**Kick-off: robot vacuum cleaner with mop and charging dock**

Our retail customers want a robot vacuum cleaner that also mops, with its own dock, for flats with hard floors and low rugs. Owners run it daily and expect it to reach the dust under beds and sofas. We plan 100,000 a year. It sells at a low-to-middle price, so cost settles close calls.

**Size and mass**
- Passes under furniture with 85 mm of clear height.
- Turns on the spot in a 400 mm gap. Soft cleaning parts may touch the sides.
- Robot and dock together, dry: 3.5 kg at most.

**Cleaning**
- 4,000 Pa of sealed suction.
- At least 450 ml of dust and 300 ml (0.3 kg) of water.
- Picks up dust right at the skirting.
- Can also vacuum without mopping.

**Driving**
- At least 0.25 m/s on hard floor.
- Crosses 15 mm thresholds.
- Finds its way in the dark, does not fall down stairs, does not mark furniture, and returns to the dock by itself.

**Power**
- 14.4 V, 45 W at most, 2.5 hours at low suction.
- Recharges within 8 hours from our stock adapter: 19 V, 0.6 A, 5.5 x 2.1 mm barrel plug.

**Use and environment**
- Rooms from 10 to 40 °C, with hair, fine dust and splashed water.
- The owner empties and cleans it without tools. The battery can be changed with a screwdriver.
- It stands in view, so the top must keep its gloss after years of wiping.
- Household safety to IEC 60335-1 and 60335-2-2; battery to IEC 62133.

**Who makes it**
We are a contract maker of small appliances. We have plastics, metal, rubber and foam shops, board assembly, printing and packing. Toolmakers are nearby, and the usual suppliers offer motors, cells, glass, castings, springs and fasteners.

**Design reasoning**

**What the floor asks of it**

I allow the dock 0.2 kg. That leaves 3.3 kg for the robot, or 3.6 kg with water: 35 N. The hard cases are the 15 mm threshold, a wet cloth dragging on the floor, and a stair edge.

**A round body, 73 mm high**

A D-shaped body reaches corners better. To turn in 400 mm, though, its front corners must lie within 200 mm of the centre. At 350 mm wide, its flat front could then stand only 97 mm ahead of the axle, while the battery and the caster in front of it reach 160 mm. A round body of 350 mm turns in about 353 mm over bumper and latch.

The height fills up from below:
- cloth 0 to 3 mm, tank to 20 mm
- deck 20.5 to 22.5 mm
- dust bin with lid to 64.5 mm
- ribbed roof, then 3 mm of glass to 73 mm

A laser turret 20 mm high would leave 65 mm for this stack, which is too little. The robot therefore steers by gyroscope and wheel encoders, with five infrared obstacle sensors at the front. These work in the dark, but position drifts more than with a laser.

The top is toughened glass. Acrylic would weigh about 290 g against 613 g, but it scratches. From 20 to 40 °C the ABS shell outgrows the glass by 81e-6 x 20 x 153 = 0.25 mm at the bond, so a ring of 0.5 mm foam tape takes the shear.

**Wheels that keep their grip**

The drive wheels are 63 mm across and stand to either side of the body's centre. Each sits on an arm that drops 57 x sin 26° = 25 mm. The arm's pivot lies 57 mm ahead of the axle. Drive force at the floor then presses the tyre down; with the pivot behind, it would lift it. The motor lies on the pivot, so its leads move only about 5 mm.

Three 4:1 stages give 64:1. Two 8:1 stages would need a 96-tooth last wheel, 77 mm across at module 0.8, which is larger than the tyre.

| Axis | Needed | Available |
|---|---|---|
| Wheel, running | (9 N cloth load x 0.6 + 1.3 N rolling) / 2 x 0.0315 m = 0.11 N m | 0.15 N m |
| Wheel, 15 mm edge | 17.5 N x 26.8 mm = 0.47 N m | 0.6 N m peak |
| Main roller | 2 N allowed drag x 19.5 mm = 0.039 N m | 0.046 N m, 0.16 peak |

The cloth load is an estimate to be tested. At 88 rpm the robot runs at 0.29 m/s. The axle is 5 mm steel in a sintered bush. The tyre's middle overhangs the bush by 10.3 mm, so 17.5 N bends the axle to about 15 MPa.

A tension spring of 0.8 mm wire, 0.39 N/mm, is stretched 43 mm. It pulls 16.6 N at a 30 mm lever, which gives 8.8 N at the tyre, and 6.6 N fully dropped. A switch trips after about 20 mm of drop and stops the drives.

**Getting over 15 mm**

The caster roller is 20 mm across and can't climb 15 mm. The bumper's lower edge therefore sweeps up to 17 mm at the nose, and skids on the chassis lift the front at 35°. Two more skids, at 13°, lift the body ahead of the roller guard, whose clips hang 3.5 mm below the floor plate. The tank's front slopes at 25°.

A smooth tyre would need a friction of 26.8 / 16.5 = 1.6 on the edge, more than rubber gives, so the tread has to hook over it. Its blocks stand 3 mm high and 6.6 mm apart, and reach 26.8 - 23.2 = 3.6 mm over the edge. Blocks of 1.5 mm would reach 1.8 mm, too little on a rounded threshold. The grooves run right across the tyre, for with two staggered rows a block would always keep a straight edge out of them. On hard floor the wheel sinks 31.5 x (1 - cos 6°) = 0.17 mm at each groove, 18 times a second at full speed; the noise of this is to be tested.

**Roller, brushes and air**

One 150 mm roller, with three rubber blades and three bristle rows, lies between the wheels and turns at 1,300 rpm. A floating head would follow carpet better but needs a flexible duct, so the housing is fixed. Two side brushes, geared 30:1, reach 178 mm from the centreline, 3 mm past the flank.

Air rises over a ramp into the bin. It leaves through mesh, foam and a pleated filter with about 200 cm² of paper, passes the blower and goes out at the right flank. The blower is bought with its driver, rated at 4,000 Pa. Foam gaskets seal the bin, the filter and the blower.

**One drawer for dust and water**

The bin's inside is about 159 x 99 x 37 mm, or 582 ml. Filter and gasket take 70 ml. A 300 ml tank beside the dust would leave under 300 ml for it, so the tank lies under the bin instead and carries the cloth. It slides off for dry work. A pump feeds three drip holes; a wick would go on wetting the floor while the robot is parked.

**Touching, seeing edges, docking**

Two springs hold the bumper forward with 2.3 N, rising to 3.6 N over 3.5 mm. Its posts sit in fan-shaped windows, so slanting hits also move it, and two switches tell left from right. Four infrared sensors watch for edges.

The dock's contacts press up under the nose. Contacts in its face would have to reach through the moving bumper. A baffle between two coded beacons lets the robot see both only on the centre line.

**Power and leads**

Four 18650 cells of 3.5 Ah store 14.4 x 3.5 = 50 Wh, which is 20 W for 2.5 hours; cells of 2.6 Ah would give 15 W. At full power I budget 25 W for the fan, 9 W for the roller, 5 W for the wheels, 3 W for the brushes, 1 W for the pump and 2 W for electronics. All but the fan then takes 20 W. At low suction the controller therefore halves the voltage of roller and brushes, which halves their draw at the same load: 4.5 + 5 + 1.5 + 1 + 2 = 14 W. That leaves 6 W for the fan. Charging at 0.5 A takes 7 hours plus the taper.

One main board lies over the battery, with sockets round its edge, so the leads run outward to motors and sensors. Leads to the arms have slack.

**Making 100,000**

At an assumed 40 s a shot, one cavity makes the year's chassis in about 1,100 hours, so the structural plastics are injection moulded. They get 0.6° of draft, walls near 2 mm and rounded hidden corners. The chassis is flame-retardant PC-ABS because it carries battery and boards. The top shell and bumper are ABS, the bin PC. Gears alternate acetal and nylon, driven by hobbed brass pinions. Roller core and blades have constant sections and are extruded. Gaskets are die-cut, charging contacts stamped, axles turned. Motors, blower, pump, pack, switches, glass and filter element are bought.

**Assembly and service**

The chassis takes contacts, edge sensors, caster and cleaning head first, then wheel and brush drives, duct, blower and pump, obstacle sensors and main board. The top shell, bumper, battery, roller and guard follow. Wheel springs are hooked from above once their covers are screwed down. The owner pulls the drawer by its latch and unclips the guard to lift out the roller. Screws in the side brushes would call for a tool. Each brush is held by two barbed prongs instead and pulls off from below at about 2 x 13 = 26 N (estimate). Two screws free the battery.

**Check against the brief**

- Height: met, 73.1 mm over the keys against 85 mm. Turning gap: met, about 353 mm against 400 mm.
- Speed: met, 0.29 m/s against 0.25 m/s.
- Dust: about 500 ml to the brim. How much goes in before it blocks the inlet flap is to be tested.
- Skirting: the brushes reach 3 mm past the flank; pick-up is to be tested.
- Dry vacuuming, emptying without tools, battery change: met.
- Cleaning without tools: met for bin, filter, cloth and main roller, and for the side brushes, which pull off by hand at about 26 N; their hold on rugs has to be tested. Missed for the caster, whose screw lies inside the body. It must snap in and pull out by hand from below, but its 6 mm acetal stem is too thick to spring. A separate spring catch has to be worked out, and its hold on rugs tested. The model that follows lacks this catch, and its release waits for it.
- Water: 305 ml estimated; to be tested by filling.
- Mass: to be weighed. The glass alone takes 613 g.
- Run time: not shown. The budget above, 14 + 6 = 20 W, only equals 14.4 x 3.5 / 2.5 = 20 W, with nothing to spare for losses or ageing cells. A lower draw has to be worked out. It is to be tested, and so is what the robot picks up at this setting. Charging takes 7 hours plus the taper, so the 8-hour limit is to be tested too.
- Suction and 45 W: not shown; both are to be tested. Any leak takes the blower's 4,000 Pa below the limit, so a stronger one has to be found. The full-power budget already adds up to 45 W, so the controller must cap the total.
- Wear of motors, gears and cells in daily use, charge time, 10 to 40 °C, hair, fine dust and splashed water, gloss, navigation and docking, safety standards: to be tested.
- Threshold: to be tested. Torque suffices, but the grip of the tread blocks on the edge is unproven.
- Stairs: missed. The front sensors look only 13.5 mm ahead of the trailing caster, 47 ms at full speed, and 1.5 mm ahead of it just after reversing, when it has swung forward. With an assumed grip of 0.3 on wet tiles, stopping takes 0.29² / (2 x 0.3 x 9.81) = 14.3 mm before any delay. The chassis rim leaves the sensors no room to move, so slimmer ones must go into the bumper, where about 6 mm is left when it is pushed in. Their optics, fixing and moving leads have to be worked out, and the stopping distance measured on wet tiles must fit their lead with room to spare. The model that follows doesn't have them, and this holds up its release before all else.
- Furniture: to be tested. The bumper springs absorb about 10 mJ and the robot carries 150 mJ. The controller therefore slows it to 0.07 m/s once an infrared sensor sees an obstacle, which leaves 3.6 x 0.07² / 2 = 9 mJ. Whatever the sensors miss still takes the full knock, which drives the bumper onto its stops. Its hard ABS face therefore needs a soft strip, which isn't in the model yet and must be worked out before release.
- Cost: not costed; parts and tools must be priced before release.

Other weak spots:
- Without the tank only about 2 N rests on the caster (estimate). The dock's contacts, 2 N each, will then lift the nose slightly and lose pressure, down to about 2 x 134 / (2 x 148) = 0.9 N each. Either charging is proven at that force, or weight must move forward.
- With a full tank the centre of mass lies an estimated 6 mm behind the axle, and the cloth props the rear. Whether a worn, wet cloth still keeps the caster down has to be tested.
- The blower's foam collar stops short of the curved flank, so some exhaust spills inside the shell. The collar must be lengthened and cut to the flank's curve.

design.py (build123d, millimetres) builds the pieces and their assembly, and ends with product, the parts list, where each made piece names the folder of its shop programs. Its other words: bodies: what moves as one, the first standing still; joins: how the copies of a body hold; joints: a tree, each at 0 in the pose drawn; stops: copies that meet at the end of a range; couples: gears, screws, belts and cables; followers: pushed along until they touch; rolls: how it runs on the floor; springs: their two ends; cables: drawn only; order: each copy with the way it comes from, and how far; show: about six seconds of the product at work; along: threaded on before the wire is fixed; limbs: a latch, tab or flap that bends as part of its piece; yearly: how many are made in a year; spec: the ratings, loads, sizes and flows of such a product; drives: what moves each axis; tools: tool points with their payload. Part 1 of 5:

FILE: design.py
"""Slim robot vacuum and mop, 350 x 73, standing at its charging dock. +y is the robot's front."""
from math import asin, acos, atan2, cos, degrees, hypot, pi, radians, sin, sqrt, tan

from build123d import *


# ---- Moulding and fastening
DRAFT = 0.6
SHUT_DRAFT = 3  # of edges along which the halves of a mould shut on each other
WALL = 2.0
WALL_R, THIN_R, RIB_R = 1, 0.8, 0.5  # inside corners: of full walls, of thinner ones, and at the roots of ribs
PLAY = 0.2  # between moulded faces that run
LEAD_IN = 0.3  # at the mouths of seats and screw holes
SMALL_SCREW, SMALL_PILOT, SMALL_CLEAR, SMALL_BOSS = 2.2, 1.75, 2.4, 5.2  # thread-forming 2.2
LARGE_SCREW, LARGE_PILOT, LARGE_CLEAR, LARGE_BOSS = 2.9, 2.3, 3.2, 6.0  # thread-forming 2.9
FLAT_HEAD_D, FLAT_SCREW_L = 4.2, 10  # the countersunk 2.2
SWITCH_SCREW, SWITCH_PILOT, SWITCH_HOLE_X, SWITCH_T = 1.9, 1.5, 3.25, 5.8  # each microswitch sits on a peg and a screw
PIN_D, PIN_SEAT, HINGE_SEAT = 2, 1.97, 1.99  # pins and their press seats
PIN_FOOT, PIN_SOCKET = 0.4, 1.45  # a gear's plain pin is caught between a shoulder in the case and a blind hole in the lid
PIN_FIT, PIN_SLOT = 2.05, 2.45  # that hole, and the length of the slot that takes the arm's other pin

# ---- Body
BODY_R, HEIGHT = 175, 73
PLATE_R, PLATE_T = 162, 3
PLATE_Z = HEIGHT - PLATE_T
BOND_R, BOND_T, BOND_SEAT = (143, 153), 0.5, 0.4  # the plate lies on a ring of foam tape, which stands proud of its seat in the roof
BOND_Z = PLATE_Z - BOND_T
ROOF_TOP = BOND_Z + BOND_SEAT
ROOF_Z = PLATE_Z - 1.8  # at its edge, where the bumper's lip runs under it
CEILING_R, CEILING_Z = 155.5, PLATE_Z - 2.6
SKIN = 2.2  # wall of flanks, band and bumper
FLANK_Z, FLANK_TOP, FLANK_END_Y = 20.5, 67.4, 3
UNDER_BEAD = 1.9  # the flank's inside runs this far up and in to the hollow under the bead
BAND_TOP, BAND_ANGLE, BAND_CORNER = 65, 59, 2.5  # the smoked band, to each side of the rear
BAND_EDGE, BAND_END = BAND_TOP - 0.3, BAND_ANGLE - 0.4  # the band itself, inside its opening
SEAM_X, SEAM_Z, SEAM_W, SEAM_DEEP = 109, 57.5, 0.7, 0.35  # fine lines in its face
LOWER_SEAM_X, LOWER_SEAM_Z, LOWER_SEAM_STEP = 20, 50, 3
NOTCH_HALF, NOTCH_TOP, NOTCH_RIB_X = 16.5, 69.2, 4
VENT_W = 2
VENTS = [(56, 11, 25.5), (51.5, 10, 26.5), (47, 9.5, 27), (42.5, 10, 26.5), (38, 11, 25.5)]  # height; from and to, in degrees behind the axle
KEY_Y, KEY_L, KEY_W, KEY_PITCH = 120.5, 37.5, 19, 19
KEY_BOARD_Z, KEY_SCREWS = 58.6, [(-16, KEY_Y), (16, KEY_Y)]
BUTTON_TOP, KEY_PRELOAD, KEY_TRAVEL = 4.6, 0.4, 0.9  # the switches hold the pad up, and their cases stop it

# ---- Chassis
FLOOR_Z, FLOOR_TOP = 9, 11
FLOOR_R, FLOOR_Y = 170, -5  # the floor's circle lies back, to leave the bumper its travel
STEP_Y, DECK_Z, DECK_TOP, DECK_R = -38, FLANK_Z, 22.5, 171.6
SLOT_HALF, SLOT_Y, SLOT_FLARE, DECK_EDGE = 37, -56, (6, 16), -143.5  # the drawer's guide slot, and its mouth in the deck's rear edge
BAY_TOP, RIM_TOP = 62, 30
TOWERS, TOWER_TOP, TOWER_BORE = [(55, 128), (160, -8), (103, -122)], 57, 6.2
BATTERY_Y, BATTERY = 81, (74, 68, 19)  # four 18650 cells side by side
DOME_TOP = 34
PACK_SOCKET, PACK_PLUG, PACK_SOCKET_Y, PACK_SOCKET_Z = (13.6, 6.6), (10.8, 4.6), 111, (36, 45)
DOOR_SCREWS = [(46, 112), (-46, 50)]
BOARD_T = 1.6
MAIN_BOARD, MAIN_Y, MAIN_Z = (110, 78), 63, 48
MAIN_SCREWS = [(x, y) for x in (-33, 33) for y in (52, 88)]
EYE_ANGLES, EYE_R, EYE_BOARD, EYE_PEG_X = [49, 68, 90, 112, 131], 166.5, (28, 19), 11  # obstacle sensors along the front rim
CLIFFS = [(45.5, 147.5, 270), (-45.5, 147.5, 270), (127.5, 91, 305), (-127.5, 91, 235)]  # place, and the way that the ear points
CLIFF, CLIFF_EAR, CLIFF_SEAT = (14, 8, 15), 11.5, 19
PAD_X, PAD_Y, PAD_W, PAD_T, PAD_TAB = 29, (124, 153), 11, 0.5, 4  # charging pads
PAD_SCREW_Y, PAD_Z, PAD_R, PAD_TAB_TOP = 129, 6.6, 0.5, 9
SPRUE_AT, SPRUE_HOLE, SPRUE_HOLE_Y = (37, -23), 8, -15
POWER_AT, POWER_CUT = (-88, -22), (8.6, 13.6)
POWER_WELL, POWER_Z = (13, 18), 14  # the rocker lies sunk in the floor, out of a threshold's reach
SPEAKER_ANGLE, SPEAKER_R, SPEAKER_Z = 197, 163, 46
PUMP_AT, PUMP_EARS, PUMP_Z = (-98, -62), [(-98, -47), (-112, -88)], 31

# ---- Bumper
BUMPER_Y, BUMPER_END_Y, BUMPER_TRAVEL = 1.5, 6.5, 3.5
END_FLANGE = (0.3, 1.5)  # width at its foot, and thickness
BUMPER_FAN = 55  # it floats: its travel may run this many degrees to either side of straight back
LIP_R, LIP_Z, LIP_TOP, BEAD_TOP = 159, 66.3, 67.9, 72.6
VISOR_Z, VISOR_ANGLE = (29, 42), 51  # infrared window
LUG_ANGLES, LUG_R, LUG_TOP = [14, 31, 55, 125, 149, 166], 171, 20
NOSE_Y, NOSE_Z = (152, 165), 17  # the lower edge sweeps up over a 15 mm step
SKID_X, SKID_Y, SKID_TIP = 4.8, (153.3, 166.8), 16  # on which the chassis rides up that step
STRIP_R, STRIP_END_Y, STRIP_POSTS, POST_D = 160, 9, [(68.5, 140), (158, 22)], 5
BUMP_SPRING_X, BUMP_SPRING_Y, BUMP_SPRING_Z, BUMP_TONGUE = 37.5, (138, 162), 51, (1.7, 7, 3.8)
BUMP_SWITCH, BUMP_SWITCH_Z, BUMP_SWITCH_TURN = (83, 128), 46, 35  # each faces its own quarter
RIB_FOOT, PADDLE_X, PADDLE_Y = 45, (-16, -8), 10.7  # the bumper's paddle, seen from its switch

# ---- Gear trains: (module, teeth of the driver, teeth of the follower)
WHEEL_TRAIN = [(0.5, 12, 48), (0.6, 12, 48), (0.8, 12, 48)]
ROLLER_TRAIN = [(0.5, 12, 48), (0.6, 12, 40), (0.6, 40, 24)]
BRUSH_TRAIN = [(0.5, 12, 66), (0.5, 12, 66)]
SHIFT, BACKLASH = 0.35, 0.16  # in modules
MOTOR_SHAFT_D, ROLLER_SHAFT_D, SHAFT_KNURL = 2, 2.3, 0.02
PINION_Z = (2.3, 6.3)  # heights in a gear case count from the motor's face
LEVELS = [(2.7, 5.7), (6.3, 10.3), (11, 16.5)]
CASE_WALL, CASE_DEPTH, ARM_DEPTH = 1.7, 11, 17.2
MOTOR_SCREW_Y, MOTOR_BOSS_D, MOTOR_TAB_Y, MOTOR_TAP = 8.5, 6.4, 9, 3.8
ROLLER_MOTOR_SCREW_Y, ROLLER_MOTOR_BOSS_D = 8, 10


def stations(train):
    """Each shaft's distance from the motor."""
    return [sum(m * (a + b) / 2 for m, a, b in train[:k]) for k in range(len(train) + 1)]


ARM_AT, ROLLER_AT, BRUSH_AT = stations(WHEEL_TRAIN), stations(ROLLER_TRAIN), stations(BRUSH_TRAIN)

# ---- Drive wheels
TRACK, WHEEL_D, WHEEL_W, RIM_D, TREAD, TREAD_BLOCKS = 236, 63, 17, 52, 3, 12  # the blocks hook over a threshold's edge
AXLE_Z, ARM_L, ARM_DROP = WHEEL_D / 2, ARM_AT[-1], 26
ARM_X = TRACK / 2 + WHEEL_W / 2 + 1
ARM_ROOM = [(0, 12.8), (ARM_L, 20.8)]
ARM_EARS = [(-10.8, 0), (44, 21.3), (44, -21.3), (ARM_L + 23.8, 0)]  # those by the axle lie well inside the tyre, which meets a step first
WHEEL_MOTOR, SLEEVE_D, SLEEVE_L, TRUNNION_D = (24.4, 30.8), 28, 9, 8
HORN_R, HORN_TOP, HORN_HALF, HORN_T, HORN_LEAN = 31, 34.3, 4, 3, ARM_DROP / 2
AXLE_D, AXLE_FLAT, AXLE_ENDS, JOURNAL_D, KNURL_D, THRUST_D = 5, 2, (-11, 19), 3.5, 4.6, 9
AXLE_PLAY, AXLE_FLAT_END, AXLE_TAP, AXLE_DRILL = 0.04, -3, 5, 7.5
BUSH_D, BUSH_L, BUSH_FLANGE, BUSH_SEAT = 8, 10, (11, 1.5), 7.94  # flanged sintered bush; the axle's gear keeps it in
BUSH_Z = LEVELS[2][0] - PLAY - BUSH_FLANGE[1]
WELL_X, WELL_Y, WELL_NOSE_Y = (108, 147.4), (-34, 39), 75
COVER_TOP, COVER_ROOF, COVER_EAR, COVER_PROP = 66, 64.3, 3, (ARM_X + 6.5, 0)
DOME_END, SHELF_Z, SHELF_TOP = (139.5, 26), 56, 57.7  # beside the dome over the tyre, a low shelf carries spring and switch
HORN_SLOT = (ARM_X + 7.5, ARM_X + ARM_DEPTH + 0.6, ARM_L - 11.2, ARM_L + 12)
COVER_SCREWS = [(101.2, -29), (155, -27), (155, 41), (101.2, 32)]
SPRING_X, SPRING_D, SPRING_PEG_Y, SPRING_PEG_D = ARM_X + ARM_DEPTH - HORN_T / 2, 7, -24, 4.4
SPRING_Z = AXLE_Z + HORN_R * cos(radians(HORN_LEAN))
SPRING_Y = (SPRING_PEG_Y - SPRING_PEG_D / 2 - 0.45, ARM_L + HORN_R * sin(radians(HORN_LEAN)) - 0.55)  # its hooks: round the peg, and through the horn
DROP_SWITCH = (127.8, 44.5)  # the horn meets its lever only in the last 5 degrees of the drop
DROP_SCREW = (DROP_SWITCH[0] + SWITCH_HOLE_X, DROP_SWITCH[1])
ENCODER_D, ENCODER_EAR, ENCODER_Z = 27, (17, 20), WHEEL_MOTOR[1]  # the board lies on the motor's end, centred by its boss
MOTOR_END_BOSS, MOTOR_TAB, TAB_SLOT = 6.4, (2, 0.4, 2.5), (2.5, 0.8)

# ---- Caster
CASTER_Y, CASTER_TRAIL, CASTER_D, CASTER_W, CASTER_AXLE_D = 140, 6, 20, 14, 3
CASTER_WELL_D, CASTER_ROOF, STEM_D, STEM_TOP = 36, 24.5, 6, 38

# ---- Cleaning head
ROLLER_Y, ROLLER_Z, ROLLER_HALF, CORE_AF, CORE_BORE = 14, 18.5, 75, 22, 11
ROLLER_R, ROLLER_POSE = ROLLER_Z + 1, -15  # blades and bristles bend 1 mm on the floor; it stands between two rows
HOOD_R, HOOD_HALF = 21, 82
DUCT_HALF, INLET_HALF, INLET_Z = 30, 28, (36, 52)
HOOD_SCREWS = [(-76, ROLLER_Y - 25), (-76, ROLLER_Y + 25), (76, ROLLER_Y - 33), (76, ROLLER_Y + 25)]
HOOD_GATE = (49, HOOD_SCREWS[1][1] + SMALL_BOSS / 2)
HEAD_SLANT = 42
ROLLER_ROOM = [(0, 11.5), (ROLLER_AT[1], 13.3), (ROLLER_AT[2], 13.3), (ROLLER_AT[3], 9.1)]
ROLLER_EARS = [(-14.2, 0), (22.8, 16), (22.8, -16)]
ROLLER_MOUNTS = [(29.5, 16.2), (29.5, -16.2)]
SOCKET_D, PEG_AF = 12, 6.4
IDLER_RELIEF, RELIEF_ANGLE = 0.8, 35  # the socket's bearing is this much lower where the idler's teeth pass over it
BLOCK_W, BLOCK_T = 12, 6.4
GUARD_Z, GUARD_X, GUARD_HALF, MOUTH_HALF = 5.5, (-93, 101), 26, 16.5
CLIP_X, CLIP_W, CLIP_TOP = {1: 61, -1: 54}, 10, 22  # front and rear clips differ, so the guard goes on one way only
GUARD_SKID_X, GUARD_SKID_Y = 69, (40.5, 46, 61)  # skids under the floor lift it over a threshold ahead of the front clips: heel, knee and tip

# ---- Side brushes
BRUSH_XY, BRUSH_SLANT = 100, 20
BRUSH_R = BODY_R + 3 - BRUSH_XY  # the tufts reach past the bumper to the wall
BRUSH_ROOM = [(0, 12.8), (BRUSH_AT[1], 17.8), (BRUSH_AT[2], 17.8)]
BRUSH_EARS = [(-10.8, 0), (29, 20.6), (29, -20.6)]
BRUSH_TOP = FLOOR_TOP + CASE_DEPTH + WALL
BRUSH_SHAFT_D, BRUSH_SQUARE, HUB_Z = 8, 5, (2.2, 4, 8.4)
BRUSH_BOSS_D = 4.5  # the shaft's upper bearing: slim, for the first wheel's teeth pass beside it

# ---- Bin drawer
BIN_FRONT, BIN_REAR, BIN_HALF = -42.2, -145, (76, 87)
BIN_Z, BIN_RIM, BIN_WALL, LID_Z = DECK_TOP + PLAY, 61.7, 1.8, 62.7
BIN_SLANT = degrees(atan2(BIN_HALF[1] - BIN_HALF[0], BIN_FRONT - BIN_REAR))
OUTLET_HALF, OUTLET_Z = 21, (27.5, 37.3)
OVER_TRAVEL = 0.8  # the drawer can be pushed this far past its latched place
INLET_SEAL, FILTER_SEAL = 3.5, 3  # width and thickness of soft open-cell foam, 25 kPa when squeezed by a quarter
HINGE_X, HINGE_Y, HINGE_Z, LID_OPEN = 68, BIN_REAR - 4.5, BIN_RIM - 1.5, 90
CATCH_X, CATCH_W, CATCH_Z = -54, 12, 47
FLAP_Y, FLAP_Z, FLAP_HALF, FLAP_STUB = BIN_FRONT - 3.3, 54.5, 29.5, (2.4, 2)
FILTER, FILTER_Y, FILTER_SILL, PLEATS, PLEAT_DEEP = (84, 36.6, 20), -14, 7, 32, 12
BAND_SCREWS = [(x, 26.5) for x in (-22.5, 22.5)]
RAIL_X, RAIL_Y, RAIL_Z, RAIL_LIP = (31.2, 33, 35), (-140, SLOT_Y - 4), (20.1, 21.15), 12  # the tank slides on under the bin
DETENT_X, DETENT_Y, DETENT_D = 12, -95, 4  # and clicks behind two studs
BIN_STUB_D, STUB_GROOVE = 6, 0.6  # the stub of the bin's sprue lies between them, over a groove in the tank's lid
LATCH_HALF, LATCH_Z, LATCH_TRAVEL, LATCH_BACK = 15.7, (41, 61), 3, -154.5
HOOK_Y, HOOK_TOP, HOOK_RAMP = -161.8, 67.3, 25
HOOK_FOOT = HOOK_TOP - (LATCH_BACK - HOOK_Y - 1) * tan(radians(HOOK_RAMP))
LATCH_FLOOR = (166.6, 164.8)  # of the finger's dish, and of the hollow behind it
LATCH_EAR, LATCH_EAR_Z = 3, (43, 64)
LATCH_SPRING_Y, LATCH_SEAT, LATCH_SHELF = -161, 33.65, 53
GRIP_HALF, GRIP_Z, GRIP_BACK, GRIP_LEDGE = 26.5, (11.5, 32), -158, (-170.5, 1)
TONGUE_Z, TONGUE_HALF = 7, (37.5, 43)
PORT_X, PORT_Z, PORT_BACK = (52, 89), (23.5, 41), BIN_REAR - 1.8
PORT_CHEEK, PORT_SILL = 11, (1.2, 2.5)  # each window's inner side slants, and a sill runs along its back
TANK_Z, TANK_RIM, TANK_TOP, TANK_WALL = 3, 18.4, 20, 1.6
DIRECTOR = 0.4  # height of the beads that the lid is welded on
TANK_FRONT, TANK_WING, TANK_SHOULDER, TANK_BACK = -42.5, -71, (98, 110), -143
TANK_RAMP, TANK_RAMP_Y = 25, (-60, -81)  # the front and the wings slope up from here, to ride over a step
DRIP_X, DRIP_Y = (-55, 0, 55), TANK_FRONT - 3.6
MOP_T, MOP_HALF, MOP_FLAP, MOP_BEND, MOP_FLAT_Y = 3, 96, 17, 10, -63  # the cloth runs up the ramp
TAPE_L, TAPE_T, TAPE_Y = 190, 1, (-76, -122)  # the tapes press a third into the cloth, which loads it on the floor
TANK_NOTCH_X, TANK_NOTCH_Z, TANK_NOTCH_DEEP = (47.5, 53, 65, 84), (5.2, 7.5, 16.8), 2.2
VALVE_X, VALVE_Z, VALVE_D, ELBOW_Y = (-143, -124), 12, 6, -64
VALVE_LIPS, SPIGOT_IN, VALVE_L = 4.5, 7, 11  # from the tank's face: the spigot passes right through the lips
ELBOW_THREAD, ELBOW_TOP = DECK_TOP + 3.5, DECK_TOP + 8
FILL_AT, FILL_D, PLUG_TAB, PLUG_STUD = (100, -100), 13, 10, -24

# ---- Blower
FAN_AT, FAN_R, FAN_Z, FAN_H, FAN_INLET = (115, -75), 31, 41.3, 16, 26
FAN_EARS = [(34.5 * cos(radians(a)), 34.5 * sin(radians(a))) for a in (118, 272)]
PLENUM_R, PLENUM_FACE, PLENUM_TOP = 24, -33.5, FAN_Z - 2
PLENUM_SCREWS = [(-18, 25.6), (-18, -25.6), (25.6, 0)]
FILTER_X = PLENUM_FACE - 6  # the filter's rim; its gasket bears on the bin's wall

# ---- Dock
DOCK_W, DOCK_D, DOCK_H, DOCK_CORNER, DOCK_SEAM = 228, 26, 101.5, 9, 90.5
DOCK_Y = 179 + DOCK_D / 2  # its face stands just clear of the bumper
LIGHT = (12, 2.6)
PANEL, PANEL_DEEP = [(104.5, 90.5), (99, 46), (86, 12)], 0.4  # the sunken front, whose sides curve in toward the foot
BASE_Z, BASE_TOP, BASE_BACK, TONGUE_Y, PRONG_X = 3, 5, 16, 133, (15, 41)
PRONG_FLARE, PRONG_FEET = (7, 17), [(36, 141), (21, 154)]  # the prongs' tips lead the caster in
BEACON_X, BEACON_Z, BAFFLE_HALF, BAFFLE_Y = 2.5, 37, 2.2, (-10.2, 2.9)  # each beam ends 1.3 degrees past the centre line
DOCK_TOWER_X, DOCK_TOWER_TOP = 80, 84
DOCK_SCREWS = [(x, z) for x in (-100, 100) for z in (20, 76)]
DOCK_BOARD, DOCK_BOARD_Y, DOCK_BOARD_Z, DOCK_BOARD_X = (90, 56), 5, 56, 39
DOCK_FEET = [(-98, DOCK_Y + 18), (98, DOCK_Y + 18), (-98, DOCK_Y - 8), (98, DOCK_Y - 8)]
LEAF_W, LEAF_T, LEAF_ROOT, LEAF_CREST, LEAF_SLOPE, LEAF_R = 7, 0.8, DOCK_Y - 2, 148, 35, 2
LEAF_FREE, LEAF_WIRE_Y, LEAF_WIRE_D = 16, LEAF_ROOT + 7, 1.5  # its crest is pressed 1.3 mm down, with 2 N
LEAF_TIP, LEAF_LIFT = TONGUE_Y + 2.5, 0.9  # without the robot its tail rises this far, and bears under the prong
JACK_AT = (60, 22)


# ---------------------------------------------------------------- sketches and features
SIDE = Plane.YZ  # sketch in (y, z), depth along x
FRONT = Plane((0, 0, 0), (1, 0, 0), (0, -1, 0))  # sketch in (x, z), depth along -y
FAR = 300


def lean(height):
    return abs(height) * tan(radians(DRAFT))


def polar(r, angle, x=0.0, y=0.0):
    return x + r * cos(radians(angle)), y + r * sin(radians(angle))


def pairs(points):
    return [(side * x, y) for x, y in points for side in (1, -1)]


def both(*faces):
    return [f for face in faces for f in (face, face.mirror(Plane.YZ))]


def outline(*corners):
    """A face through corners (x, y) or (x, y, radius)."""
    face = Face(Wire.make_polygon([c[:2] for c in corners]))
    for x, y, r in (c for c in corners if len(c) > 2 and c[2]):
        face = face.fillet_2d(r, [face.vertices().sort_by_distance((x, y, 0))[0]])
    return face


def path(*steps):
    """A face whose edge runs straight to each (x, y), or on an arc by ((through), (to))."""
    here, edges = steps[0], []
    for step in (*steps[1:], steps[0]):
        curved = isinstance(step[0], tuple)
        there = step[1] if curved else step
        if hypot(there[0] - here[0], there[1] - here[1]) > 1e-6:
            edges.append(Edge.make_three_point_arc(here, *step) if curved else Edge.make_line(here, there))
        here = there
    return Face(Wire(edges))


def rect(x0, x1, y0, y1, r=0):
    return outline((x0, y0, r), (x1, y0, r), (x1, y1, r), (x0, y1, r))


def centred(w, h, r=0, x=0, y=0):
    return rect(x - w / 2, x + w / 2, y - h / 2, y + h / 2, r)


def disc(d, x=0, y=0):
    return Face(Wire.make_circle(d / 2, Plane((x, y, 0))))


def discs(d, points):
    return [disc(d, *p) for p in points]


def arc_band(r0, r1, a0, a1, y=0):
    mid = (a0 + a1) / 2
    return path(polar(r0, a0, 0, y), polar(r1, a0, 0, y), (polar(r1, mid, 0, y), polar(r1, a1, 0, y)), polar(r0, a1, 0, y), (polar(r0, mid, 0, y), polar(r0, a0, 0, y)))


def belt(circles, more=0.0):
    """The outline that wraps circles (x, radius) standing in a row."""
    circles = [(x, r + more) for x, r in circles]
    turns = [degrees(acos((ra - rb) / (xb - xa))) for (xa, ra), (xb, rb) in zip(circles, circles[1:])]
    up = lambda k, a, side: polar(circles[k][1], side * a, circles[k][0])
    last, steps = len(turns), [up(0, turns[0], 1)]
    for k in range(1, last):
        steps += [up(k, turns[k - 1], 1), (up(k, (turns[k - 1] + turns[k]) / 2, 1), up(k, turns[k], 1))]
    steps += [up(last, turns[-1], 1), (up(last, 0, 1), up(last, turns[-1], -1))]
    for k in range(last - 1, 0, -1):
        steps += [up(k, turns[k], -1), (up(k, (turns[k - 1] + turns[k]) / 2, -1), up(k, turns[k - 1], -1))]
    return path(*steps, up(0, turns[0], -1), (up(0, 180, 1), steps[0]))


def stadium(length, width, angle=0, x=0, y=0):
    half = (length - width) / 2
    return Pos(x, y) * Rot(Z=angle) * belt([(-half, width / 2), (half, width / 2)])


def hexagon(across):
    return outline(*(polar(across / sqrt(3), 30 + 60 * k) for k in range(6)))


def spur(module, teeth, shift, gap_first=False):
    """Involute teeth of 20 degrees, with a tooth (or a gap) on +x."""
    pitch = module * teeth / 2
    base, tip, root = pitch * cos(radians(20)), pitch + module * (1 + shift), pitch - module * (1.25 - shift)
    involute = lambda r: tan(acos(base / r)) - acos(base / r)
    thick = (pi / 2 + 2 * shift * tan(radians(20)) - BACKLASH / 2) / teeth
    half = lambda r: degrees(thick + involute(pitch) - involute(max(r, base)))
    foot, steps = max(root, base), []
    middle = (foot + tip) / 2
    for k in range(teeth):
        at = 360 * (k + gap_first / 2) / teeth
        flank = lambda r, side: polar(r, at + side * half(r))
        steps += [flank(root, -1), flank(foot, -1), (flank(middle, -1), flank(tip, -1)), flank(tip, 1), (flank(middle, 1), flank(foot, 1)), flank(root, 1)]
    return path(*steps)


def drafted(sketch, start, end, draft=DRAFT, on=Plane.XY):
    """Solids that have the sketch's size at start and narrow toward end."""
    solids = []
    for face in (f for s in (sketch if isinstance(sketch, list) else [sketch]) for f in s.faces()):
        solid = Solid.extrude(Pos(Z=start) * face, (0, 0, end - start))
        if draft:
            sides = [f for f in solid.faces() if abs(f.normal_at().Z) < 0.01]
            solid = solid.draft(sides, Plane((0, 0, start), z_dir=(0, 0, end - start)), draft)
        solids.append(on.location * solid)
    return solids


def pad(sketch, start, end, draft=DRAFT, on=Plane.XY):
    add(drafted(sketch, start, end, draft, on))


def pocket(sketch, start, end, draft=DRAFT, on=Plane.XY):
    add(drafted(sketch, start, end, draft, on), mode=Mode.SUBTRACT)


def inside_corners(shape, radius, where):
    """The sharp inside corners that have room for this radius on both faces; where picks them by their middles."""
    sides = {}
    for face in shape.faces():
        for edge in face.edges():
            sides.setdefault(edge, []).append((face, edge))
    corners, room = [], 1.2 * radius
    for edge, pair in sides.items():
        if edge.length > radius and where(at := edge @ 0.5):
            out = [face.normal_at(at) for face, _ in pair]
            across = [normal.cross(own % 0.5) for normal, (_, own) in zip(out, pair)]
            if across[0].dot(out[-1]) > 0.4 and all(face.distance_to(at + way * room) < room / 4 for (face, _), way in zip(pair, across)):
                corners.append(edge)
    return corners


def round_corners(builder, radius, where=lambda middle: True):
    fillet(inside_corners(builder.part, radius, where), radius)


def rooted(sketch, start, end, radius=WALL_R, where=lambda middle: True):
    """Drafted walls, rounded into each other and into the floor that they stand on."""
    floor = drafted(centred(2 * FAR, 2 * FAR), start, 2 * start - end, 0)[0]
    walls = floor.fuse(*drafted(sketch, start, end)).solid()
    return (walls.fillet(radius, inside_corners(walls, radius, where)) - floor).solids()


def dished(sketch, start, end, radius=WALL_R):
    """A drafted pocket whose floor is rounded into its walls."""
    add([room.fillet(radius, room.edges().filter_by_position(Axis.Z, end - 0.01, end + 0.01)) for room in drafted(sketch, start, end)], mode=Mode.SUBTRACT)


def holes(d, points, start, end, on=Plane.XY):
    pocket(discs(d, points), start, end, 0, on)


def lead_ins(d, points, mouth, floor, on=Plane.XY):
    pocket(discs(d + 2 * LEAD_IN, points), mouth, mouth + (LEAD_IN + 0.1) * (1 if floor > mouth else -1), 45, on)


def pilots(d, points, mouth, floor, on=Plane.XY):
    """Cored holes for thread-forming screws."""
    pocket(discs(d, points), mouth, floor, DRAFT, on)
    lead_ins(d, points, mouth, floor, on)


def countersinks(points, face, far, on=Plane.XY):
    """Seats for the flat-head screws, whose heads lie in the face."""
    way = 1 if far > face else -1
    holes(SMALL_CLEAR, points, face, far, on)
    pocket(discs(FLAT_HEAD_D, points), face, face + way * (FLAT_HEAD_D - SMALL_CLEAR) / 2, 45, on)


def spun(section, a0=0, a1=360):
    """The section (r, z) turned about z."""
    return Rot(Z=a0) * Solid.revolve(FRONT.location * section, a1 - a0, Axis.Z)


def spots(frame, points):
    """Where points of a unit's own frame lie, seen from above."""
    return [tuple((frame * Pos(*p)).position)[:2] for p in points]


# ---------------------------------------------------------------- where the units stand
ARM = {side: Plane((side * ARM_X, ARM_L, AXLE_Z), (0, -1, 0), (side, 0, 0)).location for side in (-1, 1)}
BRUSH = {side: Plane((side * BRUSH_XY, BRUSH_XY, BRUSH_TOP), (side * cos(radians(BRUSH_SLANT)), sin(radians(BRUSH_SLANT)), 0), (0, 0, -1)).location * Pos(-BRUSH_AT[-1], 0) for side in (-1, 1)}
HEAD = Plane((HOOD_HALF + WALL, ROLLER_Y, ROLLER_Z), (0, cos(radians(HEAD_SLANT)), -sin(radians(HEAD_SLANT))), (1, 0, 0)).location * Pos(-ROLLER_AT[-1], 0)
ROLLER = Plane((0, ROLLER_Y, ROLLER_Z), (0, cos(radians(HEAD_SLANT)), -sin(radians(HEAD_SLANT))), (1, 0, 0)).location * Rot(Z=ROLLER_POSE)
FAN = Pos(*FAN_AT) * Rot(Z=BIN_SLANT)
FAN_SIDE = Plane(FAN * SIDE.location)
EYES = [Pos(*polar(EYE_R, a, 0, FLOOR_Y)) * Rot(Z=a - 90) for a in EYE_ANGLES]
CLIFF_AT = [Pos(x, y) * Rot(Z=a) for x, y, a in CLIFFS]
BUMP = Pos(*BUMP_SWITCH) * Rot(Z=-BUMP_SWITCH_TURN)
BUMP_SCREW, BUMP_PEG = spots(BUMP, [(-SWITCH_HOLE_X, 0), (SWITCH_HOLE_X, 0)])
HORN = Rot(Z=HORN_LEAN)
BUMPER, DOCK, CASTER = Pos(0, BUMPER_Y), Pos(0, DOCK_Y), Pos(0, CASTER_Y)
SPEAKER = Rot(Z=SPEAKER_ANGLE) * Pos(SPEAKER_R, 0, DECK_TOP)
LUGS = [polar(LUG_R, a) for a in LUG_ANGLES]
MOUNT_HOLES = [tuple((HEAD * Pos(*p)).position)[1:] for p in ROLLER_MOUNTS]


# ---------------------------------------------------------------- top, flanks and bumper
def make_top_plate():
    with BuildPart() as plate:
        pad(disc(2 * PLATE_R), 0, PLATE_T, 0)
        chamfer(plate.edges().group_by(Axis.Z)[-1], 0.6)
        pocket(stadium(KEY_L + 0.8, KEY_W + 0.8, 90, 0, KEY_Y), 0, PLATE_T, 0)
    return plate.part


def bond_ring(more=0.0):
    return disc(2 * (BOND_R[1] + more)) - disc(2 * (BOND_R[0] - more))


def make_plate_tape():
    """Double-sided foam tape, which gives as the shell grows and shrinks under the glass."""
    with BuildPart() as tape:
        pad(bond_ring(), 0, BOND_T, 0)
    return tape.part


def vent_slots(side, more=0):
    """The five slots of one flank, open along x."""
    slots = [stadium(BODY_R * (sin(radians(b)) - sin(radians(a))), VENT_W, 0, -BODY_R * (sin(radians(a)) + sin(radians(b))) / 2, z) for z, a, b in VENTS]
    return drafted(slots, side * (BODY_R + more), side * 150, 0, SIDE)


def band_corners(angle, top, radius, out=BODY_R + 1):
    """What rounds off the two upper corners of the band, or of its opening."""
    corner = rect(-radius, 1, top - radius, FAR) - disc(2 * radius, -radius, top - radius)
    right = Rot(Z=angle) * drafted(corner, BODY_R - SKIN - 1, out, 0, FRONT)[0]
    return both(right)


def shell_openings():
    """The bumper's half, the drawer's opening, and the finger's notch over the latch."""
    front = rect(-FAR, FAR, FLANK_END_Y - lean(FLANK_Z - HEIGHT), FAR)
    wedge = outline((0, 0), polar(FAR, 270 - BAND_ANGLE), (0, -2 * FAR), polar(FAR, 270 + BAND_ANGLE))
    notch = outline((-NOTCH_HALF - 1, BAND_TOP - 1), (NOTCH_HALF + 1, BAND_TOP - 1), (NOTCH_HALF - 0.5, NOTCH_TOP, 2), (0.5 - NOTCH_HALF, NOTCH_TOP, 2))
    opening = drafted(wedge, FLANK_Z, BAND_TOP)[0] - band_corners(BAND_ANGLE - 0.1, BAND_TOP + 0.05, BAND_CORNER, FAR - 1)
    return [*drafted(front, HEIGHT, FLANK_Z), opening, *drafted(notch, 170.5, FAR, 0, FRONT)]


def flank_inside(z):
    return BODY_R - SKIN - lean(z - FLANK_Z)


def make_top_shell():
    top_r = BODY_R - lean(ROOF_Z - FLANK_Z)
    rim = path((PLATE_R - 2, ROOF_Z), (PLATE_R - 2, 69.4), (PLATE_R + 1, 69.4), ((166.8, 69.9), (170.2, 71.8)), ((170.9, 72), (171.6, 71.7)), (top_r, 68.4), (BODY_R, FLANK_Z),
               (flank_inside(FLANK_Z), FLANK_Z), (flank_inside(FLANK_TOP), FLANK_TOP), (flank_inside(FLANK_TOP) - UNDER_BEAD, FLANK_TOP + UNDER_BEAD), (166.5, 67.6), (PLATE_R + 1, 67.6), (PLATE_R + 0.3, ROOF_Z))
    with BuildPart() as shell:
        add(spun(rim, 175, 365))  # dished rim, bead, chamfer and flank
        add(shell_openings(), mode=Mode.SUBTRACT)
        pad(disc(2 * PLATE_R), ROOF_Z, ROOF_TOP, 0)
        pad(disc(2 * CEILING_R) - disc(34, *FAN_AT) - stadium(KEY_L + 5, KEY_W + 5, 90, 0, KEY_Y), ROOF_Z, CEILING_Z, 0)
        pad(rect(-14, 14, HOOK_Y - 2.2, HOOK_Y - 0.05), ROOF_Z, BAND_TOP)  # keeper of the latch
        pad([centred(1.6, 9.6, 0, x, HOOK_Y - 6.7) for x in (-NOTCH_RIB_X, NOTCH_RIB_X)], NOTCH_TOP + 0.1, 66.8)
        add([*vent_slots(1), *vent_slots(-1)], mode=Mode.SUBTRACT)
        pad(discs(LARGE_BOSS, pairs(TOWERS[::2])), ROOF_Z, TOWER_TOP)  # screw bosses
        pad(discs(LARGE_BOSS, pairs(TOWERS[1:2])), ROOF_Z + 0.5, TOWER_TOP)
        pad(discs(SMALL_BOSS, KEY_SCREWS), ROOF_Z, KEY_BOARD_Z + BOARD_T)
        ribs = [rect(-96, 96, y - 0.6, y + 0.6) for y in (-120, -80, -40, 0, 45, 90)] + [rect(x - 0.6, x + 0.6, -140, 100) for x in (-60, -20, 20)]
        pad(ribs + [rect(59.4, 60.6, *span) for span in ((-140, -40), (0, 100))], CEILING_Z, CEILING_Z - 1.6)  # stiffening ribs, broken over the roller's motor
        pilots(LARGE_PILOT, pairs(TOWERS), TOWER_TOP, ROOF_Z - 1)
        pilots(SMALL_PILOT, KEY_SCREWS, KEY_BOARD_Z, ROOF_Z - 0.5)
        pocket(stadium(KEY_L + 0.5, KEY_W + 0.5, 90, 0, KEY_Y), ROOF_Z, ROOF_TOP, 0)
        pocket(bond_ring(0.5), ROOF_TOP, BOND_Z)  # seat of the plate's tape
        holes(SPRUE_HOLE, [(0, SPRUE_HOLE_Y)], CEILING_Z, ROOF_TOP)  # the sprue is drilled out
    return shell.part


def make_key_pad():
    """z = 0 is the top of its flange."""
    top = HEIGHT + 0.1 - ROOF_Z
    with BuildPart() as keys:
        pad(stadium(KEY_L, KEY_W, 90), 0, top)
        fillet(keys.edges().group_by(Axis.Z)[-1], 0.4)
        pad(stadium(KEY_L + 4, KEY_W + 4, 90), -1.2, 0, 0)
        pocket(stadium(KEY_L - 3.2, KEY_W - 3.2, 90), -1.2, top - 1.6)
        pad([disc(4.8, 0, y) - disc(2.4, 0, y) for y in (-KEY_PITCH / 2, KEY_PITCH / 2)], top - 1.6, KEY_BOARD_Z + BOARD_T + BUTTON_TOP - ROOF_Z)  # plungers
    return keys.part


def bumper_r(z):
    return BODY_R - lean(z - FLOOR_Z)


def visor_band(less, outer, inner, draft=DRAFT):
    """The window's outline, less a margin, between two depths under the bumper's face."""
    half, low, high = BODY_R * sin(radians(VISOR_ANGLE)) - less, VISOR_Z[0] + less, VISOR_Z[1] - less
    taper = (inner - outer) * tan(radians(3 * draft))
    section = outline((bumper_r(low) - inner, low), (bumper_r(low) - outer, low + taper), (bumper_r(high) - outer, high - taper), (bumper_r(high) - inner, high))
    return spun(section, 20, 160) & drafted(rect(-half, half, 0, HEIGHT), -100, -200, draft, FRONT)[0]


def over_lug(x, y):
    """The room over a screw lug, whose top falls toward the rear, where its lifter leaves."""
    return drafted(outline((y - 15, LUG_TOP - 1), (y + 15, LUG_TOP + 1), (y + 15, LIP_Z + 0.6), (y - 15, LIP_Z + 0.6)), x - 15, x + 15, 0, SIDE)[0]


def nose_cut():
    (rear, front), rise = NOSE_Y, NOSE_Z - FLOOR_Z
    return drafted(outline((2 * rear - front, FLOOR_Z - rise), (front, NOSE_Z), (FAR, NOSE_Z), (FAR, FLOOR_Z - rise)), -FAR, FAR, 0, SIDE)[0]


SKIRT_R = bumper_r(NOSE_Z) - lean(NOSE_Z - FLOOR_Z)


def flange_x(z):
    """The free edge of the flange inside each end of the bumper."""
    return BODY_R - SKIN - END_FLANGE[0] - (z - FLOOR_Z) * tan(radians(SHUT_DRAFT))


def end_flanges():
    """They stiffen the ends, and the mould's halves shut along their leaning edges."""
    back, top = BUMPER_END_Y + END_FLANGE[1], 70
    edge = outline((flange_x(FLOOR_Z), FLOOR_Z), (bumper_r(FLOOR_Z) - 1.2, FLOOR_Z), (bumper_r(top) - 1.2, top), (171.2, top), (flange_x(LIP_TOP + 0.6), LIP_TOP + 0.6))
    return both(drafted(edge, 0, -2 * back, 0, FRONT)[0] & drafted(rect(0, FAR, -FAR, back + lean(HEIGHT - NOSE_Z)), HEIGHT, FLOOR_Z)[0])


def make_bumper():
    top_r = bumper_r(71.4)
    section = path((LIP_R, LIP_Z + 0.2), (LIP_R, LIP_TOP), (164.5, LIP_TOP), ((168.6, 69.1), (171.8, 72)), ((173.3, BEAD_TOP), (top_r, 71.4)), (bumper_r(NOSE_Z), NOSE_Z), (SKIRT_R, FLOOR_Z),
                   (BODY_R - SKIN, FLOOR_Z), (bumper_r(69.3) - SKIN, 69.3), (166.5, LIP_Z))
    with BuildPart() as bumper:
        add(spun(section, 0, 180))
        add(end_flanges())
        pocket(rect(-FAR, FAR, -FAR, BUMPER_END_Y + lean(HEIGHT - NOSE_Z)), HEIGHT, NOSE_Z)
        pocket(rect(-FAR, FAR, -FAR, BUMPER_END_Y), NOSE_Z, FLOOR_Z, -DRAFT)
        add(nose_cut(), mode=Mode.SUBTRACT)
        room = spun(outline((150, RIB_FOOT), (173.5, RIB_FOOT), (173.5, 70.3), (166.5, LIP_Z + 0.8), (150, LIP_Z + 0.8)), 0, 180)
        face_y = BUMP_SPRING_Y[1] - BUMPER_Y
        seat = [centred(9, 1.8, 0, BUMP_SPRING_X, face_y + 0.7), rect(BUMP_SPRING_X - 0.9, BUMP_SPRING_X + 0.9, face_y + 1, 172), *(centred(1.6, 4.6, 0, BUMP_SPRING_X + x, face_y - 0.7) for x in (-3.8, 3.8))]
        paddle = [BUMPER.inverse() * BUMP * face for face in (rect(*PADDLE_X, PADDLE_Y - 0.2, PADDLE_Y + 1.8), centred(1.8, 16, 0, sum(PADDLE_X) / 2, PADDLE_Y + 9))]
        add([rib & room for rib in drafted(both(*seat, *paddle), 71, RIB_FOOT)])  # spring seats with cheeks, and the switches' paddles
        lugs = drafted([Rot(Z=a) * stadium(12, SMALL_BOSS, 0, LUG_R + 3.4) for a in LUG_ANGLES], FLOOR_Z, LUG_TOP + 2, -DRAFT)
        add([(lug & spun(rect(0, 173.8, 0, HEIGHT), 0, 180)) - over_lug(*at) for lug, at in zip(lugs, LUGS)])
        corner = spun(outline((166.5, LIP_Z), (173.5, LIP_Z - 0.2), (173.5, 70.3), (166.5, LIP_Z + 0.8)), 0, 180)
        add([fill & corner for fill in drafted([Rot(Z=a) * rect(160, 180, -3.6, 3.6) for a in LUG_ANGLES], 71, LIP_Z - 1)])  # the lifters' heads run under these
        pilots(SMALL_PILOT, LUGS, FLOOR_Z, FLOOR_Z + 9)
        add(visor_band(0, -1, SKIN + 1, -DRAFT), mode=Mode.SUBTRACT)
    return bumper.part


def make_visor():
    """The bumper's infrared window, with a flange that is glued behind the wall."""
    with BuildPart() as visor:
        add([visor_band(0.05, 0, SKIN + 0.5), visor_band(-2.4, SKIN + 0.02, SKIN + 1.3)])
        add(visor_band(1.5, SKIN - 0.4, SKIN + 2), mode=Mode.SUBTRACT)
    return visor.part


def make_right_bumper_strip():
    """Closes the bumper under the chassis; its posts float in the floor's windows."""
    low, top = FLOOR_Z - WALL - PLAY, FLOOR_Z - PLAY
    posts, lugs = [(x, y - BUMPER_Y) for x, y in STRIP_POSTS], [p for p in LUGS if p[0] > 0]
    with BuildPart() as strip:
        add(spun(outline((STRIP_R, low), (SKIRT_R - 1.3, low), (SKIRT_R, top - 0.5), (SKIRT_R, FLOOR_Z), (BODY_R - SKIN, FLOOR_Z), (BODY_R - SKIN, top), (STRIP_R, top)), 0, 66))
        pad([stadium(20, 14, degrees(atan2(y, x)), *polar(3, degrees(atan2(y, x)), x, y)) for x, y in posts], low, top, 0)
        pocket([rect(0, FAR, -FAR, STRIP_END_Y), rect(0, FAR, NOSE_Y[0] - 2.2, FAR)], low, FLOOR_Z, 0)
        add(nose_cut(), mode=Mode.SUBTRACT)
        pad(discs(POST_D, posts), top, FLOOR_TOP + 2)
        holes(2.4, posts, low, FLOOR_TOP + 0.5)
        pad(discs(SMALL_BOSS, lugs), top, FLOOR_Z, 0)
        countersinks(lugs, low, FLOOR_Z)
    return strip.part


def make_left_bumper_strip():
    with BuildPart() as strip:
        add(make_right_bumper_strip().mirror(Plane.YZ))
    return strip.part


# ---------------------------------------------------------------- chassis
def well(more=0.0):
    """The inside of the right wheel's well at the height of the pivot."""
    x0, x1, neck = WELL_X[0] - more, WELL_X[1] + more, ARM_X - 0.4 - more
    rear, front, nose = WELL_Y[0] - more, WELL_Y[1] + more, WELL_NOSE_Y + more
    return outline((x0, rear, 2 + more), (x1, rear, 2 + more), (x1, nose, 5 + more), (neck, nose, 1 + more), (neck, front), (x0, front, 2 + more))


def pivot_seats(sides, more=0):
    """Half of each lies in the chassis, half in the wheel cover; more runs them on, away from the well."""
    seats = [(SLEEVE_D, ARM_X - 6 - more, ARM_X), (TRUNNION_D, WELL_X[1] - 1, WELL_X[1] + 4 + more)]
    return [s for side in sides for d, a, b in seats for s in drafted(disc(d + PLAY, ARM_L, AXLE_Z), side * a, side * b, 0, SIDE)]


def bin_plan(more=0.0, r=6.0):
    wide = more / cos(radians(BIN_SLANT))
    run = more * tan(radians(BIN_SLANT))
    front, rear = (BIN_HALF[0] + wide - run, BIN_FRONT + more, r + more), (BIN_HALF[1] + wide + run, BIN_REAR - more, r + more)
    return outline(front, (-front[0], *front[1:]), (-rear[0], *rear[1:]), rear)


def door_plan(more=0.0):
    return centred(BATTERY[0] + 7 + 2 * more, BATTERY[1] + 6 + 2 * more, 3 + more, 0, BATTERY_Y) + [stadium(18 + 2 * more, 10 + 2 * more, 0, x * 42 / 46, y) for x, y in DOOR_SCREWS]


def ramp():
    """The floor of the suction duct, from behind the roller up to the bin's inlet, and the hollow under it."""
    foot = ROLLER_Y - HOOD_R
    return (outline((foot, FLOOR_Z), (foot, FLOOR_TOP), (STEP_Y - 0.6, INLET_Z[0]), (STEP_Y - 0.6, FLOOR_Z)),
            outline((foot - 0.8 - WALL, FLOOR_Z), (foot - 1 - WALL, FLOOR_TOP - 0.2), (STEP_Y, INLET_Z[0] - 3), (STEP_Y - 0.3, FLOOR_Z)))


def under_nose(up=0.0):
    """All that lies under the skids' slope."""
    heel, tip = SKID_Y
    return drafted(outline((heel, 0), (2 * tip - heel, 0), (2 * tip - heel, 2 * SKID_TIP - PAD_Z + up), (heel, PAD_Z + up)), -FAR, FAR, 0, SIDE)[0]


def under_deck():
    """All that lies behind the step and under the deck. The step's face leans, for the mould shuts along its ends."""
    face = lambda z: STEP_Y - WALL + 0.1 - (z - FLOOR_Z) * tan(radians(SHUT_DRAFT))
    return drafted(outline((face(-FAR), -FAR), (face(DECK_Z), DECK_Z, WALL_R), (-FAR, DECK_Z), (-FAR, -FAR)), -FAR, FAR, 0, SIDE)[0]


def under_tongues():
    """The mould reaches each spring's tongue from below, with a blade that tapers on its three free sides."""
    wide, long, high = BUMP_TONGUE
    top, y = BUMP_SPRING_Z - high / 2, BUMP_SPRING_Y[0]
    def plan(z):
        more = 0.05 + (top - z) * tan(radians(SHUT_DRAFT))
        return Pos(Z=z) * rect(BUMP_SPRING_X - wide / 2 - more, BUMP_SPRING_X + wide / 2 + more, y - 0.2 - lean(top - z), y + long + more)
    return both(Solid.make_loft([plan(z).outer_wire() for z in (FLOOR_TOP, top)], True) + Solid.extrude(plan(FLOOR_TOP), (0, 0, -WALL)))


def rim_wall(r, thick, foot, top, a0, a1, y=0, draft=1):
    """A length of curved wall with r as its outside; its inner face is rounded into the floor."""
    inner, toe, taper = r - thick, r - thick - WALL, (top - foot) * tan(radians(draft))
    section = outline((toe, foot - 1), (r, foot - 1), (r, foot), (r - taper, top), (inner + taper, top), (inner, foot, WALL_R), (toe, foot))
    return Pos(0, y) * (spun(section, a0 - 1, a1 + 1) & drafted(arc_band(r - 20, r + 20, a0, a1), foot, top)[0])


def post_window(x, y):
    """A fan with the bumper's post in its point: the springs seat it there, and a hit from any side drives it out."""
    r, left, right = POST_D / 2, 270 - BUMPER_FAN, 270 + BUMPER_FAN
    a, b = polar(BUMPER_TRAVEL, left, x, y), polar(BUMPER_TRAVEL, right, x, y)
    return path(polar(r, right + 90, x, y), (polar(r, 90, x, y), polar(r, left - 90, x, y)), polar(r, left - 90, *a), (polar(r, left - 45, *a), polar(r, left, *a)),
                (polar(r + BUMPER_TRAVEL, 270, x, y), polar(r, right, *b)), (polar(r, right + 45, *b), polar(r, right + 90, *b)))
